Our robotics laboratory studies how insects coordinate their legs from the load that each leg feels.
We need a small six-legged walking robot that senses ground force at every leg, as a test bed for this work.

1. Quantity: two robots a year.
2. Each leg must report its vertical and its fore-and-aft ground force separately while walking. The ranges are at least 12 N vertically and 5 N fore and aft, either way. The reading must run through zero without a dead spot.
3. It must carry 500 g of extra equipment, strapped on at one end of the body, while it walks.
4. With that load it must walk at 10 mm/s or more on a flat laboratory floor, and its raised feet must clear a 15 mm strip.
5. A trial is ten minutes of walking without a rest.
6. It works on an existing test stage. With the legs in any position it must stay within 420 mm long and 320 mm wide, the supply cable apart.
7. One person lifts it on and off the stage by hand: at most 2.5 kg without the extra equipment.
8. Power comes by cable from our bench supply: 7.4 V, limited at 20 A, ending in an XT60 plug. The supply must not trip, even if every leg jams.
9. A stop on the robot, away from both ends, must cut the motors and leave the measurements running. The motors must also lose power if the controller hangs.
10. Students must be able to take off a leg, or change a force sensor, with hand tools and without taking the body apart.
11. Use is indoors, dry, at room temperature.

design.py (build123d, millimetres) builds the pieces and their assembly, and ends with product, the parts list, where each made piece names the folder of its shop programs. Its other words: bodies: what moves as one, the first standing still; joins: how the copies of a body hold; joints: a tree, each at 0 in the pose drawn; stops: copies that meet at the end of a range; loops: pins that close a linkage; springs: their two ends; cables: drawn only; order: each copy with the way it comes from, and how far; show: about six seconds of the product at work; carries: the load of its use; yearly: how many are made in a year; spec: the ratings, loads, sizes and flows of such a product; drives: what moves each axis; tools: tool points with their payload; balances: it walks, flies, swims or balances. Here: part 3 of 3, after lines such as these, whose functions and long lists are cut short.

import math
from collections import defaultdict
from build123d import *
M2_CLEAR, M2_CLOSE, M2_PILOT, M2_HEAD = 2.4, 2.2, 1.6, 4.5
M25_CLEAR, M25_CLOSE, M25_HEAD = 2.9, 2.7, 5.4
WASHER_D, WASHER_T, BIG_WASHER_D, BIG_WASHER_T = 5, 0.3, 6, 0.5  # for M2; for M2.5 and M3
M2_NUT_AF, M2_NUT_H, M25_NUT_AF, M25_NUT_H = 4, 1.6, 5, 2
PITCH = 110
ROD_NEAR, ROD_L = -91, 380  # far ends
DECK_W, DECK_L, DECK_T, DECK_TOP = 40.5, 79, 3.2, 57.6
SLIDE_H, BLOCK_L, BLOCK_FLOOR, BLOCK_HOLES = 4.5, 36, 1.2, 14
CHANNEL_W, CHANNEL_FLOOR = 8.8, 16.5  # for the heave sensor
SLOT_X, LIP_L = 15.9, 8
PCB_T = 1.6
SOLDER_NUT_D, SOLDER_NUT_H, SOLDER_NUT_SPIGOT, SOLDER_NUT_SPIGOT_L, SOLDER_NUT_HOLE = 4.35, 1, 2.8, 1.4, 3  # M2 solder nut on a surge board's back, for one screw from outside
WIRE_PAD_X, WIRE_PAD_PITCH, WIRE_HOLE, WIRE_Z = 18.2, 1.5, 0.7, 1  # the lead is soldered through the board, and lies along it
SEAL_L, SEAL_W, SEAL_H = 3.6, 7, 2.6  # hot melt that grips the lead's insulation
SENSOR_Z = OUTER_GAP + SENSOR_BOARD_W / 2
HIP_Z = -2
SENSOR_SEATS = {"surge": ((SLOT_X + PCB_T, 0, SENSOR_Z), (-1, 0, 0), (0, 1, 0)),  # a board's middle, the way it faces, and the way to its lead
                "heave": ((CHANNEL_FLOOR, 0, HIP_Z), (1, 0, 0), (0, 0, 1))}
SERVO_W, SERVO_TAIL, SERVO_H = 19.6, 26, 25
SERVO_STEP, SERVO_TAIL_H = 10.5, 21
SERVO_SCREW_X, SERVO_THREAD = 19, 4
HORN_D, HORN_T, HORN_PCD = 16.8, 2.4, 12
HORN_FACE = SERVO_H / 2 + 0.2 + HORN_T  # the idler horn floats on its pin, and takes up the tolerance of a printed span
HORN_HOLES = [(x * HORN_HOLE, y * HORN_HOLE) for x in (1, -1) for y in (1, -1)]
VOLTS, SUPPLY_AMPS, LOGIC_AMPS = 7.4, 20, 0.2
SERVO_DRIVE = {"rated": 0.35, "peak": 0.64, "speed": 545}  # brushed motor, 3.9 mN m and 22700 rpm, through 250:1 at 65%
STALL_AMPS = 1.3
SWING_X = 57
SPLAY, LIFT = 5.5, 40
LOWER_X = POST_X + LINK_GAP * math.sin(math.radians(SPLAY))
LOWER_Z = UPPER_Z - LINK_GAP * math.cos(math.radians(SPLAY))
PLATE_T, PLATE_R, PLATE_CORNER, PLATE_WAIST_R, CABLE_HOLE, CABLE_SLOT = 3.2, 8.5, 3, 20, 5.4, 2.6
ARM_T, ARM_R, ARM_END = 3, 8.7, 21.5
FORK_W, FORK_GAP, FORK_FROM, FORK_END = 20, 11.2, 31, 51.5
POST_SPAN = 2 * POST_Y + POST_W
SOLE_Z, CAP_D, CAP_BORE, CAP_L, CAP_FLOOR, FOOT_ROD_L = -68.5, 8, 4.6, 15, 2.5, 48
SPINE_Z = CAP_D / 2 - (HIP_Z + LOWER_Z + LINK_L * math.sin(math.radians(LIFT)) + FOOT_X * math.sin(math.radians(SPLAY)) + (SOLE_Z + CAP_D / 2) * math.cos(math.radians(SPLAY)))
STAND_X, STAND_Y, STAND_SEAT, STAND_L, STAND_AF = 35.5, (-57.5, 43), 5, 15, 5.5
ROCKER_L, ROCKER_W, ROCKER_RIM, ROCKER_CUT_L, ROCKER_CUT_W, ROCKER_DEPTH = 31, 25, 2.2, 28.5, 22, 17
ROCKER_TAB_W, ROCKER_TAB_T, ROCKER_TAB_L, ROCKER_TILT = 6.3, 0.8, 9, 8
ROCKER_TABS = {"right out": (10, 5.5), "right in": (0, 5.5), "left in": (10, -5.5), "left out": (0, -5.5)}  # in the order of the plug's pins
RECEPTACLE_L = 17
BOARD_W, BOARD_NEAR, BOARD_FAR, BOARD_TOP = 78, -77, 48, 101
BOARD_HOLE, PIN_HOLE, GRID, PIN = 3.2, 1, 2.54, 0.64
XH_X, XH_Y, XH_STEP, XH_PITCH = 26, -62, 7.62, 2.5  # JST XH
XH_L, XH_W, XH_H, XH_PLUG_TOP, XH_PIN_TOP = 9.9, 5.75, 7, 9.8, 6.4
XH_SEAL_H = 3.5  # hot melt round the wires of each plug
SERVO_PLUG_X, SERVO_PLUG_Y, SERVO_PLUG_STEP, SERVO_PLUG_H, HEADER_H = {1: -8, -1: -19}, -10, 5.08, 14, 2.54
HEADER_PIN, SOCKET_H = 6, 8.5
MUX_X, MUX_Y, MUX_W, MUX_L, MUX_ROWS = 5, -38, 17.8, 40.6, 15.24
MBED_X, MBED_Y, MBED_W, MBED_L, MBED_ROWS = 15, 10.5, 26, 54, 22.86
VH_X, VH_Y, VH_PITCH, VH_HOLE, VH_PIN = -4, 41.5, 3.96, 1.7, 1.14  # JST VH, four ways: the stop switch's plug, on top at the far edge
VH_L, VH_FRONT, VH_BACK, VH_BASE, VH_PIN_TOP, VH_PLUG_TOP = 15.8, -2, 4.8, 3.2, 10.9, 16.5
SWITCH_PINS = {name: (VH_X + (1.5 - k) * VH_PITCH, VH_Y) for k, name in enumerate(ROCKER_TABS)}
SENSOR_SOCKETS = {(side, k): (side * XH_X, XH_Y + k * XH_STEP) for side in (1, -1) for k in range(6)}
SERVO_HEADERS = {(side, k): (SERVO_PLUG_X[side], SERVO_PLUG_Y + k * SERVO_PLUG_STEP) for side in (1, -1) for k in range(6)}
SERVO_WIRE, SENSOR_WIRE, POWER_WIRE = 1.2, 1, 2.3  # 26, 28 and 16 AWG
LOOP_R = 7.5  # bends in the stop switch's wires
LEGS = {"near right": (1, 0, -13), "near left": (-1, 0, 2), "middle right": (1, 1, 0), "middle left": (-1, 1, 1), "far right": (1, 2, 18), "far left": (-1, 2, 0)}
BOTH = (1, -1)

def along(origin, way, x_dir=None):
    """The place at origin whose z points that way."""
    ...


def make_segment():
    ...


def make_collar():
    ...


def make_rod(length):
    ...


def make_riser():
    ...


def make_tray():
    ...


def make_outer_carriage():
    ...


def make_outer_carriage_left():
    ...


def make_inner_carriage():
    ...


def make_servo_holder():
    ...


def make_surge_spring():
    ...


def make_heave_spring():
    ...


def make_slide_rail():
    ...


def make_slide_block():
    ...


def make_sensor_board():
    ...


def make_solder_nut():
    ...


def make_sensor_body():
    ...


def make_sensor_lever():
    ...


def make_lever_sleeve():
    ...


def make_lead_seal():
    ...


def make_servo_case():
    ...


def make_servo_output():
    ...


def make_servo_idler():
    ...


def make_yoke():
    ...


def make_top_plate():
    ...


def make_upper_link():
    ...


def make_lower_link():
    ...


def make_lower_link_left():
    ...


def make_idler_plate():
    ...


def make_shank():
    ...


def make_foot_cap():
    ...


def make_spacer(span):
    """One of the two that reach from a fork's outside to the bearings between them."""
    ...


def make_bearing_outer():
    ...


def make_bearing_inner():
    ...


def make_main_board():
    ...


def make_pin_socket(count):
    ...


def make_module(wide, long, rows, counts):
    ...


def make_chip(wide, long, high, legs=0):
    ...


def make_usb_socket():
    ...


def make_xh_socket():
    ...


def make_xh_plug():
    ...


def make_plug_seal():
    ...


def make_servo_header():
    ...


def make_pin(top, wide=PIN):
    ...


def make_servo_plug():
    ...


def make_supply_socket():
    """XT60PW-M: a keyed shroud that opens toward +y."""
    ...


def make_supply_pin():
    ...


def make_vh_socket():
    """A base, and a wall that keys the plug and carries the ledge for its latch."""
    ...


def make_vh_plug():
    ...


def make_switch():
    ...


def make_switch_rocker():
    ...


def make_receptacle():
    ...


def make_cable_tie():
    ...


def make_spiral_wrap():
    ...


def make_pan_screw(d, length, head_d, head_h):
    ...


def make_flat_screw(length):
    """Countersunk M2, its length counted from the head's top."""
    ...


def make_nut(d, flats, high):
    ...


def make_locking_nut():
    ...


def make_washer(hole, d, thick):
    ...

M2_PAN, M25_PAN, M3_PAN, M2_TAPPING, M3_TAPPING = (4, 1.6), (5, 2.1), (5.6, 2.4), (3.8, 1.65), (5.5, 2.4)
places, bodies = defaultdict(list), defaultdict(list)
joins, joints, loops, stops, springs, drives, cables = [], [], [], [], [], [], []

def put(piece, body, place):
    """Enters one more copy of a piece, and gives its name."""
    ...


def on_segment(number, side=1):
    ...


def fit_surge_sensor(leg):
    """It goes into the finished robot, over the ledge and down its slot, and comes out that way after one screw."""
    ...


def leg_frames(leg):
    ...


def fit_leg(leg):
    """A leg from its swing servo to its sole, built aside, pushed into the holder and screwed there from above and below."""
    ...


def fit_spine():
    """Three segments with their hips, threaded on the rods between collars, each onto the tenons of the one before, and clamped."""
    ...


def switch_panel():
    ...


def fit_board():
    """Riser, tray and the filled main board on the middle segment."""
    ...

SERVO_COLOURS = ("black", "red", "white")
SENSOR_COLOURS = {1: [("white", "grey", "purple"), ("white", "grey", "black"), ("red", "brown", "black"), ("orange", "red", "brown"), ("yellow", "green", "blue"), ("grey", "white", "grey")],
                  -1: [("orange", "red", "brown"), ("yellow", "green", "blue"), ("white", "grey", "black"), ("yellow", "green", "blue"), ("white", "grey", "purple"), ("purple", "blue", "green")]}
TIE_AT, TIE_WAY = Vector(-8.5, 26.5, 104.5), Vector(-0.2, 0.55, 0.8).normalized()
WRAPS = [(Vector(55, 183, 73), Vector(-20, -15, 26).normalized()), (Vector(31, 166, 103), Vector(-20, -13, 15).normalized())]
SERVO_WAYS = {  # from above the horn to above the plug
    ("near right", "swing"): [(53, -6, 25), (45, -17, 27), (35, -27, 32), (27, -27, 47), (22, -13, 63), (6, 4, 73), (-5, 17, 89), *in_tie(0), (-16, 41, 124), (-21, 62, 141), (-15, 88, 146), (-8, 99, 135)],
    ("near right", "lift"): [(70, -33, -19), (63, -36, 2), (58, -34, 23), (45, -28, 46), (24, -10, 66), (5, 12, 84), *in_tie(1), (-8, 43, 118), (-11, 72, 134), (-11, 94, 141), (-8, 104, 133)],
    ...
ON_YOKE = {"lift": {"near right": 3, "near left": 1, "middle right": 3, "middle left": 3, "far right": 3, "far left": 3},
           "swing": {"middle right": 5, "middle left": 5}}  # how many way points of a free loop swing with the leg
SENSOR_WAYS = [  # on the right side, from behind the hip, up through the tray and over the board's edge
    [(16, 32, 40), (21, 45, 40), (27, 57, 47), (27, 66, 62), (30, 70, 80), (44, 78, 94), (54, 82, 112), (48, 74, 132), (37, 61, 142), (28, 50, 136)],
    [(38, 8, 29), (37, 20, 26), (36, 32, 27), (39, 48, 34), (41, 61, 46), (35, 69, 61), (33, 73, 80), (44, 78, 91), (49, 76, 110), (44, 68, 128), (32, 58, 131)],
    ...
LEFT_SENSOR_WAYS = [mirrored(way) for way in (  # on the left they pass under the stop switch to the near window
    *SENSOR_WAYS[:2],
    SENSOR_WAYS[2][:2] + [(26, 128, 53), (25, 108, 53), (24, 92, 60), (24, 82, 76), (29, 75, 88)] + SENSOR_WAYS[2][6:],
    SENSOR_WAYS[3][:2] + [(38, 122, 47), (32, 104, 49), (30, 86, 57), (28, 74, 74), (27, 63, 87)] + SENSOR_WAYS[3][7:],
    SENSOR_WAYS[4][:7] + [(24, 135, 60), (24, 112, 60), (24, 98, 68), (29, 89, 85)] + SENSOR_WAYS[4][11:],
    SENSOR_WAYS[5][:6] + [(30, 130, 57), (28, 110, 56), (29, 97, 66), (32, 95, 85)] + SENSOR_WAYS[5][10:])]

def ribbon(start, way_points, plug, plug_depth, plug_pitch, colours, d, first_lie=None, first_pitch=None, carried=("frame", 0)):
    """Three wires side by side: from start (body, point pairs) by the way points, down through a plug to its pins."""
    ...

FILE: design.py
def lay_leads():
    top = on_segment(1) * Pos(0, 0, BOARD_TOP)
    for leg, (side, number, _) in LEGS.items():
        hip_at, yoke_at, *_ = leg_frames(leg)
        base, slide, hip, yoke = on_segment(number, side), f"{leg} slide", f"{leg} hip", f"{leg} yoke"
        starts = {"swing": [(hip, hip_at.point(SWING_X, 0, z)) for z in (SERVO_H / 2 - 2, HORN_FACE + PLATE_T + 1)],
                  "lift": [(yoke, yoke_at.point(LOWER_X, -y, LOWER_Z)) for y in (SERVO_H / 2 - 2, HORN_FACE + ARM_T + 3)]}
        for k, joint in enumerate(("swing", "lift"), 2 * number):
            ribbon(starts[joint], SERVO_WAYS[leg, joint], top.point(*SERVO_HEADERS[side, k], HEADER_H + SERVO_PLUG_H), SERVO_PLUG_H - HEADER_PIN, GRID, SERVO_COLOURS, SERVO_WIRE,
                   carried=(yoke, ON_YOKE[joint].get(leg, 0)))
        x, runs = CHANNEL_FLOOR + PCB_T + WIRE_Z, (WIRE_PAD_X, WIRE_PAD_X + SEAL_L / 2 + 1)
        surge = [(slide, base.point(SLOT_X - WIRE_Z, y, SENSOR_Z)) for y in runs]
        heave = [(slide, base.point(*p)) for p in (*[(x, 0, HIP_Z + z) for z in runs], (x + 0.4, 0, 24), (x + 6, 0, 30), (x + 13, 0, 30))]
        for k, start, sensor in ((2 * number, surge, "surge"), (2 * number + 1, heave, "heave")):
            lie = Plane(base.at(*SENSOR_SEATS[sensor])).y_dir  # from the board's pad 1 to its pad 3
            ribbon(start, (SENSOR_WAYS if side > 0 else LEFT_SENSOR_WAYS)[k], top.point(*SENSOR_SOCKETS[side, k], XH_PLUG_TOP + XH_SEAL_H + 1),
                   XH_PLUG_TOP + XH_SEAL_H + 1 - XH_PIN_TOP, XH_PITCH, SENSOR_COLOURS[side][k], SENSOR_WIRE, lie, WIRE_PAD_PITCH)
    panel, end = switch_panel(), -ROCKER_DEPTH - 0.5 - RECEPTACLE_L
    for name, tab in ROCKER_TABS.items():  # the stop switch's four wires: along the tray, up behind the board, and in a loop down into their plug
        barrel, plug = panel.point(*tab, end), top.point(*SWITCH_PINS[name], VH_PLUG_TOP)
        turn = LOOP_R + tab[0]
        way = [(panel.point(*tab, end + 4), (1, 0, 0)), (barrel, (1, 0, 0)), (barrel + Vector(turn, turn, 0), (0, 1, 0)),
               (Vector(plug.X, plug.Y + LOOP_R, barrel.Z), (0, 1, 0)), (Vector(plug.X, plug.Y + 2 * LOOP_R, barrel.Z + LOOP_R), (0, 0, 1)),
               (plug + Vector(0, 2 * LOOP_R, 2), (0, 0, 1)), (plug + Vector(0, LOOP_R, LOOP_R + 2), (0, -1, 0)), (plug + Vector(0, 0, 2), (0, 0, -1)),
               (top.point(*SWITCH_PINS[name], VH_PIN_TOP), (0, 0, -1))]
        cables.append({"d": POWER_WIRE, "finish": "red plastic", "through": [["frame", point, heading] for point, heading in way]})
    lift = Vector(0, 0, SPINE_Z)
    tie = put("Cable tie", "frame", along(TIE_AT + lift, TIE_WAY, TIE_WAY.cross(Vector(0, 0, 1))))
    wraps = [put("Spiral wrap", "frame", along(start + lift, way)) for start, way in WRAPS]
    return [{"put": [tie], "in_place": "tied"}, *[{"put": [wrap], "in_place": "wound"} for wrap in wraps]]


order = fit_spine() + [one for leg in LEGS for one in fit_leg(leg)] + fit_board() + [one for leg in LEGS for one in fit_surge_sensor(leg)] + lay_leads()

# It walks in a tetrapod gait, on four feet at least, with the stroke set back toward the far deck that carries the load.
PAIRS = (("far left", "middle right"), ("middle left", "near right"), ("near left", "far right"))
STANCE, STEP_UP = -35, 5
STRIDE, SET_BACK = 15, 15  # degrees of swing each way, and the stroke's middle
BEATS, BEAT_SECONDS = 3 * len(PAIRS), 0.3  # each pair in turn is raised, swung toward the near end, and set down
SAG = 1.5


def gait(beat):
    """The joints after that many beats. But for its one beat forward, every leg swings back at the same steady rate."""
    move = {}
    for k, pair in enumerate(PAIRS):
        own = (beat - 3 * k) % BEATS
        raised, back = own in (1, 2), (own - 2) % BEATS / (BEATS - 1)
        for leg in pair:
            move |= {f"{leg} lift": (STEP_UP if raised else STANCE) - LIFT, f"{leg} swing": SET_BACK + STRIDE * (2 * back - 1) - LEGS[leg][2],
                     f"{leg} heave": 0 if raised else SAG, f"{leg} surge": 0 if raised else -SAG}
    return move


def copies(piece, shape):
    return [place * shape for place in places[piece]]


if __name__ == "__main__":
    assembly = Compound(children=[
        *copies("Segment", make_segment()),  # Segment
        *copies("Collar", make_collar()),  # Collar
        *copies("Spine rod", make_rod(ROD_L)),  # Spine rod
        *copies("Riser", make_riser()),  # Riser
        *copies("Tray", make_tray()),  # Tray
        *copies("Outer carriage", make_outer_carriage()),  # Outer carriage
        *copies("Outer carriage left", make_outer_carriage_left()),  # Outer carriage left
        *copies("Inner carriage", make_inner_carriage()),  # Inner carriage
        *copies("Servo holder", make_servo_holder()),  # Servo holder
        *copies("Surge spring", make_surge_spring()),  # Surge spring
        *copies("Heave spring", make_heave_spring()),  # Heave spring
        *copies("Slide rail", make_slide_rail()),  # Slide rail
        *copies("Slide block", make_slide_block()),  # Slide block
        *copies("Sensor board", make_sensor_board()),  # Sensor board
        *copies("Solder nut", make_solder_nut()),  # Solder nut
        *copies("Sensor body", make_sensor_body()),  # Sensor body
        *copies("Sensor lever", make_sensor_lever()),  # Sensor lever
        *copies("Lever sleeve", make_lever_sleeve()),  # Lever sleeve
        *copies("Lead seal", make_lead_seal()),  # Lead seal
        *copies("Servo case", make_servo_case()),  # Servo case
        *copies("Servo output", make_servo_output()),  # Servo output
        *copies("Servo idler", make_servo_idler()),  # Servo idler
        *copies("Yoke", make_yoke()),  # Yoke
        *copies("Top plate", make_top_plate()),  # Top plate
        *copies("Upper link", make_upper_link()),  # Upper link
        *copies("Lower link", make_lower_link()),  # Lower link
        *copies("Lower link left", make_lower_link_left()),  # Lower link left
        *copies("Idler plate", make_idler_plate()),  # Idler plate

        *copies("Shank", make_shank()),  # Shank
        *copies("Foot rod", make_rod(FOOT_ROD_L)),  # Foot rod
        *copies("Foot cap", make_foot_cap()),  # Foot cap
        *copies("Bearing outer", make_bearing_outer()),  # Bearing outer
        *copies("Bearing inner", make_bearing_inner()),  # Bearing inner
        *copies("Pivot spacer", make_spacer(FORK_W)),  # Pivot spacer
        *copies("Post pivot spacer", make_spacer(POST_SPAN)),  # Post pivot spacer
        *copies("Main board", make_main_board()),  # Main board
        *copies("Socket 8", make_pin_socket(8)),  # Socket 8
        *copies("Socket 16", make_pin_socket(16)),  # Socket 16
        *copies("Socket 20", make_pin_socket(20)),  # Socket 20
        *copies("Multiplexer", make_module(MUX_W, MUX_L, MUX_ROWS, (8, 16))),  # Multiplexer
        *copies("Multiplexer chip", make_chip(8.2, 5.3, 1.8, 12)),  # Multiplexer chip
        *copies("Controller", make_module(MBED_W, MBED_L, MBED_ROWS, (20, 20))),  # Controller
        *copies("Controller chip", make_chip(14, 14, 1.4)),  # Controller chip
        *copies("Controller button", make_chip(4.5, 4.5, 3)),  # Controller button
        *copies("Controller USB", make_usb_socket()),  # Controller USB
        *copies("XH socket", make_xh_socket()),  # XH socket
        *copies("XH pin", make_pin(XH_PIN_TOP)),  # XH pin
        *copies("XH plug", make_xh_plug()),  # XH plug
        *copies("Plug seal", make_plug_seal()),  # Plug seal
        *copies("Servo header", make_servo_header()),  # Servo header
        *copies("Header pin", make_pin(HEADER_H + HEADER_PIN)),  # Header pin
        *copies("Servo plug", make_servo_plug()),  # Servo plug
        *copies("Supply socket", make_supply_socket()),  # Supply socket
        *copies("Supply pin", make_supply_pin()),  # Supply pin
        *copies("VH socket", make_vh_socket()),  # VH socket
        *copies("VH pin", make_pin(VH_PIN_TOP, VH_PIN)),  # VH pin
        *copies("VH plug", make_vh_plug()),  # VH plug
        *copies("Switch", make_switch()),  # Switch
        *copies("Switch rocker", make_switch_rocker()),  # Switch rocker
        *copies("Receptacle", make_receptacle()),  # Receptacle
        *copies("Cable tie", make_cable_tie()),  # Cable tie
        *copies("Spiral wrap", make_spiral_wrap()),  # Spiral wrap
        *copies("Board post", make_nut(3, STAND_AF, STAND_L)),  # Board post
        *copies("Rail screw", make_pan_screw(2, 6, *M2_TAPPING)),  # Rail screw
        *copies("Collar screw", make_pan_screw(2, 10, *M2_PAN)),  # Collar screw
        *copies("Crossbar screw", make_pan_screw(2.9, 9.5, *M3_TAPPING)),  # Crossbar screw
        *copies("Block screw", make_pan_screw(2, 6, *M2_PAN)),  # Block screw
        *copies("Servo screw", make_pan_screw(2, 6, *M2_PAN)),  # Servo screw
        *copies("Horn screw", make_pan_screw(2, 5, *M2_PAN)),  # Horn screw
        *copies("Yoke screw", make_pan_screw(2, 4, *M2_PAN)),  # Yoke screw
        *copies("Lock screw", make_pan_screw(2, 14, *M2_PAN)),  # Lock screw
        *copies("Holder screw", make_pan_screw(2.5, 6, *M25_PAN)),  # Holder screw
        *copies("Clamp screw", make_pan_screw(2.5, 16, *M25_PAN)),  # Clamp screw
        *copies("Sensor screw", make_pan_screw(2, 5, *M2_TAPPING)),  # Sensor screw
        *copies("Surge sensor screw", make_pan_screw(2, 10, *M2_PAN)),  # Surge sensor screw
        *copies("Tray screw", make_pan_screw(2, 20, *M2_PAN)),  # Tray screw
        *copies("Pivot screw", make_pan_screw(3, 25, *M3_PAN)),  # Pivot screw
        *copies("Post pivot screw", make_pan_screw(3, 28, *M3_PAN)),  # Post pivot screw
        *copies("Foot screw", make_pan_screw(3, 12, *M3_PAN)),  # Foot screw
        *copies("Stand screw", make_pan_screw(3, 12, *M3_PAN)),  # Stand screw
        *copies("Board screw", make_pan_screw(3, 20, *M3_PAN)),  # Board screw
        *copies("Plate horn screw", make_flat_screw(5)),  # Plate horn screw
        *copies("Post screw", make_flat_screw(8)),  # Post screw
        *copies("Holder nut", make_nut(2.5, M25_NUT_AF, M25_NUT_H)),  # Holder nut
        *copies("Clamp nut", make_nut(2.5, M25_NUT_AF, M25_NUT_H)),  # Clamp nut
        *copies("Tray nut", make_nut(2, M2_NUT_AF, M2_NUT_H)),  # Tray nut
        *copies("Collar nut", make_nut(2, M2_NUT_AF, M2_NUT_H)),  # Collar nut
        *copies("Foot nut", make_nut(3, 5.5, 2.4)),  # Foot nut
        *copies("Pivot nut", make_locking_nut()),  # Pivot nut
        *copies("Servo washer", make_washer(M2_CLOSE, WASHER_D, WASHER_T)),  # Servo washer
        *copies("Clamp washer", make_washer(M25_CLOSE, BIG_WASHER_D, BIG_WASHER_T)),  # Clamp washer
        *copies("Washer", make_washer(3.2, BIG_WASHER_D, BIG_WASHER_T)),  # Washer
        *copies("Board nut", make_nut(3, 5.5, 2.4)),  # Board nut
    ])


def printed(folder, finish):
    return {"folder": folder, "material": "ABS", "finish": finish}


def bought(name, finish, material, grams, *threads):
    return {"bought": name, "finish": finish, "material": material, "grams": grams, **({"threads": list(threads)} if threads else {})}


def tapped(d, pitch, start, end):
    return {"male": False, "d": d, "pitch": pitch, "from": start, "to": end}


IVORY, ORANGE, BLACK = "#f1eedf plastic", "#f0560f plastic", "black plastic"
SERVO = "robot servo Futaba RS303MR with idler horn, 35.8 x 19.6 x 25, metal gears, 7.4 V, 0.64 N m stalled at 1.3 A, TTL bus with angle and current read-back, thermal cut-out"
CASE_THREADS = [tapped(2, 0.4, [-SERVO_SCREW_X, 0, level * SERVO_TAIL_H / 2], [-SERVO_SCREW_X, 0, level * (SERVO_TAIL_H / 2 - SERVO_THREAD)]) for level in BOTH]
OUTPUT_THREADS, IDLER_THREADS = ([tapped(2, 0.4, [x, y, level * HORN_FACE], [x, y, level * (HORN_FACE - HORN_T)]) for x, y in HORN_HOLES] for level in (-1, 1))
BALL_SLIDE = "miniature linear ball slide 13 x 4.5, rail 70 long, stainless"
SENSOR = "slide potentiometer position sensor, 10 mm travel, 10k linear"
BEARING = "flanged ball bearing F693ZZ 3 x 8 x 4"
XH = "JST XH board socket, 3 ways"
VH = "JST VH board socket B4P-VH, 4 ways, keyed, 10 A"
HEADER = "pin header 1x3, 2.54 mm pitch, 3 A"
XT60 = "DC power inlet socket XT60PW-M, 2 poles, keyed, 30 A"
SWITCH = "rectangular rocker switch 31 x 25, cut-out 28.5 x 22, 2-pole, 16 A"
HOT_MELT = "hot-melt adhesive resin, a bead"
MUX = "16-channel analogue multiplexer module CD74HC4067, 3.3 V"
MBED = "microcontroller module mbed LPC1768, 4.5 to 9 V"

product = {
    "name": "Hexapod research robot with sprung, force-sensing hips",
    "yearly": 2,
    "pieces": {
        "Segment": printed("segment", IVORY), "Collar": printed("collar", ORANGE), "Riser": printed("riser", IVORY), "Tray": printed("tray", IVORY),
        "Outer carriage": printed("outer_carriage", ORANGE), "Outer carriage left": printed("outer_carriage_left", ORANGE),
        "Inner carriage": printed("inner_carriage", ORANGE), "Servo holder": printed("servo_holder", ORANGE),
        "Yoke": printed("yoke", IVORY), "Top plate": printed("top_plate", IVORY), "Upper link": printed("upper_link", IVORY),
        "Lower link": printed("lower_link", IVORY), "Lower link left": printed("lower_link_left", IVORY),
        "Idler plate": printed("idler_plate", ORANGE), "Shank": printed("shank", IVORY),
        "Surge spring": {"folder": "surge_spring", "material": "stainless steel 304", "finish": "stainless steel"},
        "Heave spring": {"folder": "heave_spring", "material": "stainless steel 304", "finish": "stainless steel"},
        "Main board": {"folder": "main_board", "material": "FR4", "finish": "#d9a548 plastic"},
        "Sensor board": {"folder": "sensor_board", "material": "FR4", "finish": "#b98a3c plastic"},
        "Spine rod": bought("pultruded carbon-fibre rod 5 x 380", "#2b2c30 plastic", "carbon fibre", 11.5),
        "Foot rod": bought("pultruded carbon-fibre rod 5 x 48", "#1c1d20 plastic", "carbon fibre", 1.5),
        "Foot cap": bought("rubber end cap for 5 mm rod, 15 long", "white plastic", "rubber", 0.6),
        "Servo case": bought(SERVO, BLACK, "pa6, glass-filled", 24.6, *CASE_THREADS),
        "Servo output": bought(SERVO, BLACK, "aluminium", 2, *OUTPUT_THREADS), "Servo idler": bought(SERVO, BLACK, "aluminium", 1.4, *IDLER_THREADS),
        "Slide rail": bought(BALL_SLIDE, "stainless steel", "stainless steel", 9),
        "Slide block": bought(BALL_SLIDE, "stainless steel", "stainless steel", 5, *[tapped(2, 0.4, [end * BLOCK_HOLES / 2, 0, SLIDE_H], [end * BLOCK_HOLES / 2, 0, BLOCK_FLOOR]) for end in BOTH]),
        "Bearing outer": bought(BEARING, "steel", "bearing steel", 0.7), "Bearing inner": bought(BEARING, "steel", "bearing steel", 0.25),
        "Sensor body": bought(SENSOR, BLACK, "pa6", 0.8), "Sensor lever": bought(SENSOR, BLACK, "pom", 0.1),
        "Solder nut": bought("surface-mount solder nut M2, Wuerth 9774010243, tinned steel, 4.35 across, 1 high", "steel", "steel", 0.12, tapped(2, 0.4, [0, 0, -SOLDER_NUT_H], [0, 0, SOLDER_NUT_SPIGOT_L])),
        "Lever sleeve": bought("silicone rubber sleeve, 2 bore, 0.8 wall, 2.5 long", "white rubber", "silicone rubber", 0.02),
        "Lead seal": bought(HOT_MELT + " on a board", "#e9e7e2 plastic", "EVA resin", 0.05), "Plug seal": bought(HOT_MELT + " on a plug", "#e9e7e2 plastic", "EVA resin", 0.12),
        "Pivot spacer": bought("precision round spacer, steel, bore 3.1, outside 4.5 h9, 6 long", "steel", "steel", 0.4),
        "Post pivot spacer": bought("precision round spacer, steel, bore 3.1, outside 4.5 h9, 7 long", "steel", "steel", 0.45),
        "XH socket": bought(XH, "white plastic", "pa6", 0.2), "XH pin": bought(XH, "steel", "brass", 0.03),
        "XH plug": bought("JST XH plug, 3 ways", "white plastic", "pa6", 0.3),
        "VH socket": bought(VH, "white plastic", "pa66", 0.5), "VH pin": bought(VH, "steel", "brass", 0.15),
        "VH plug": bought("JST VH plug VHR-4N, 4 ways, latching, crimped on 16 AWG, 10 A", "white plastic", "pa66", 1.6),
        "Servo header": bought(HEADER, BLACK, "pa6", 0.06), "Header pin": bought(HEADER, "brass", "brass", 0.04),
        "Servo plug": bought("servo plug, 3 ways, 3 A", BLACK, "pa6", 0.4),
        **{f"Socket {count}": bought(f"pin header, female 1x{count}, 2.54 mm pitch, 8.5 mm high", BLACK, "pa6", 0.08 * count) for count in (8, 16, 20)},
        "Multiplexer": bought(MUX, "#d0202a plastic", "FR4", 3.5), "Multiplexer chip": bought(MUX, BLACK, "epoxy", 0.2),
        "Controller": bought(MBED, "#27579c plastic", "FR4", 8), "Controller chip": bought(MBED, BLACK, "epoxy", 0.7),
        "Controller button": bought(MBED, "#3f86f0 plastic", "pa6", 0.2), "Controller USB": bought(MBED, "steel", "steel", 0.8),
        "Supply socket": bought(XT60, BLACK, "pa66", 1.5), "Supply pin": bought(XT60, "brass", "brass", 1.3),
        "Switch": bought(SWITCH, BLACK, "pa66", 10.9), "Switch rocker": bought(SWITCH, BLACK, "pa66", 3.6),
        "Receptacle": bought("insulated push-on receptacle 6.3 x 0.8, crimped, 16 A", "blue plastic", "brass", 1),
        "Cable tie": bought("nylon cable tie 2.5 wide, closed round four leads", "white plastic", "pa66", 0.2),
        "Spiral wrap": bought("spiral cable wrap 4 mm", "white plastic", "LDPE", 0.3),
        "Board post": bought("hexagon standoff M3 x 15, female-female, 5.5 across flats, nylon", "white plastic", "pa66", 0.4,
                             tapped(3, 0.5, [0, 0, 0], [0, 0, STAND_L / 2]), tapped(3, 0.5, [0, 0, STAND_L], [0, 0, STAND_L / 2])),
        # Machine screws without a locking nut get a threadlocker that is safe on ABS
        "Rail screw": {"bought": "TAPPING 2x6"}, "Collar screw": {"bought": "ISO7045 M2x10"}, "Crossbar screw": {"bought": "TAPPING 2.9x9.5", "finish": "blackened steel"},
        "Block screw": {"bought": "ISO7045 M2x6"}, "Servo screw": {"bought": "ISO7045 M2x6"}, "Horn screw": {"bought": "ISO7045 M2x5"},
        "Holder screw": {"bought": "ISO7045 M2.5x6"}, "Holder nut": {"bought": "ISO4032 M2.5"}, "Sensor screw": {"bought": "TAPPING 2x5"},
        "Clamp screw": {"bought": "ISO7045 M2.5x16"}, "Clamp nut": {"bought": "ISO4032 M2.5"}, "Clamp washer": {"bought": "ISO7089 M2.5"},
        "Yoke screw": {"bought": "ISO7045 M2x4"}, "Lock screw": {"bought": "ISO7045 M2x14"}, "Tray screw": {"bought": "ISO7045 M2x20"}, "Surge sensor screw": {"bought": "ISO7045 M2x10"},
        "Pivot screw": {"bought": "ISO7045 M3x25"}, "Post pivot screw": {"bought": "ISO7045 M3x28"}, "Pivot nut": {"bought": "ISO10511 M3"},
        "Foot screw": {"bought": "ISO7045 M3x12"}, "Stand screw": {"bought": "ISO7045 M3x12"},
        "Board screw": {"bought": "ISO7045 M3x20", "finish": "blackened steel"}, "Board nut": {"bought": "ISO4032 M3", "finish": "blackened steel"},
        "Tray nut": {"bought": "ISO4032 M2"}, "Collar nut": {"bought": "ISO4032 M2"},
        "Foot nut": {"bought": "ISO4032 M3"}, "Servo washer": {"bought": "ISO7089 M2"},
        "Washer": bought("small washer ISO 7092 M3, 3.2 x 6 x 0.5", "zinc steel", "steel", 0.08),
        "Plate horn screw": bought("countersunk precision screw M2x5, head 3.5, cross recess", "zinc steel", "steel", 0.14, {"male": True, "d": 2, "pitch": 0.4, "from": [0, 0, -0.8], "to": [0, 0, -5]}),
        "Post screw": bought("countersunk tapping screw for plastics 2x8, head 3.5, cross recess", "zinc steel", "steel", 0.2, {"male": True, "d": 2, "pitch": -0.9, "from": [0, 0, -1], "to": [0, 0, -8]}),
    },
    "bodies": dict(bodies), "joins": joins, "joints": joints, "loops": loops, "stops": stops, "springs": springs, "drives": drives, "cables": cables, "order": order,
    "tools": [{"on": "Segment-3", "at": [0, 2 * PITCH, SPINE_Z + DECK_TOP], "payload_kg": 0.5}],
    "carries": [{"on": ["Segment-3"], "newtons": 5}],
    "balances": True,
    "show": [{"move": {"stop switch": 2 * ROCKER_TILT}, "seconds": 0.4}, {"move": gait(0), "seconds": 1},
             *[{"move": gait(beat + 1), "seconds": BEAT_SECONDS, "steady": True} for beat in range(2 * BEATS)]],
    "spec": {"grams": 1980, "volts": VOLTS, "watts": round(VOLTS * (len(drives) * STALL_AMPS + LOGIC_AMPS)),
             "loads": [{"on": "Foot cap-3", "newtons": 13, "way": [0, 0, 1]}, {"joint": "middle right lift", "newton_metres": SERVO_DRIVE["peak"]}]},
}
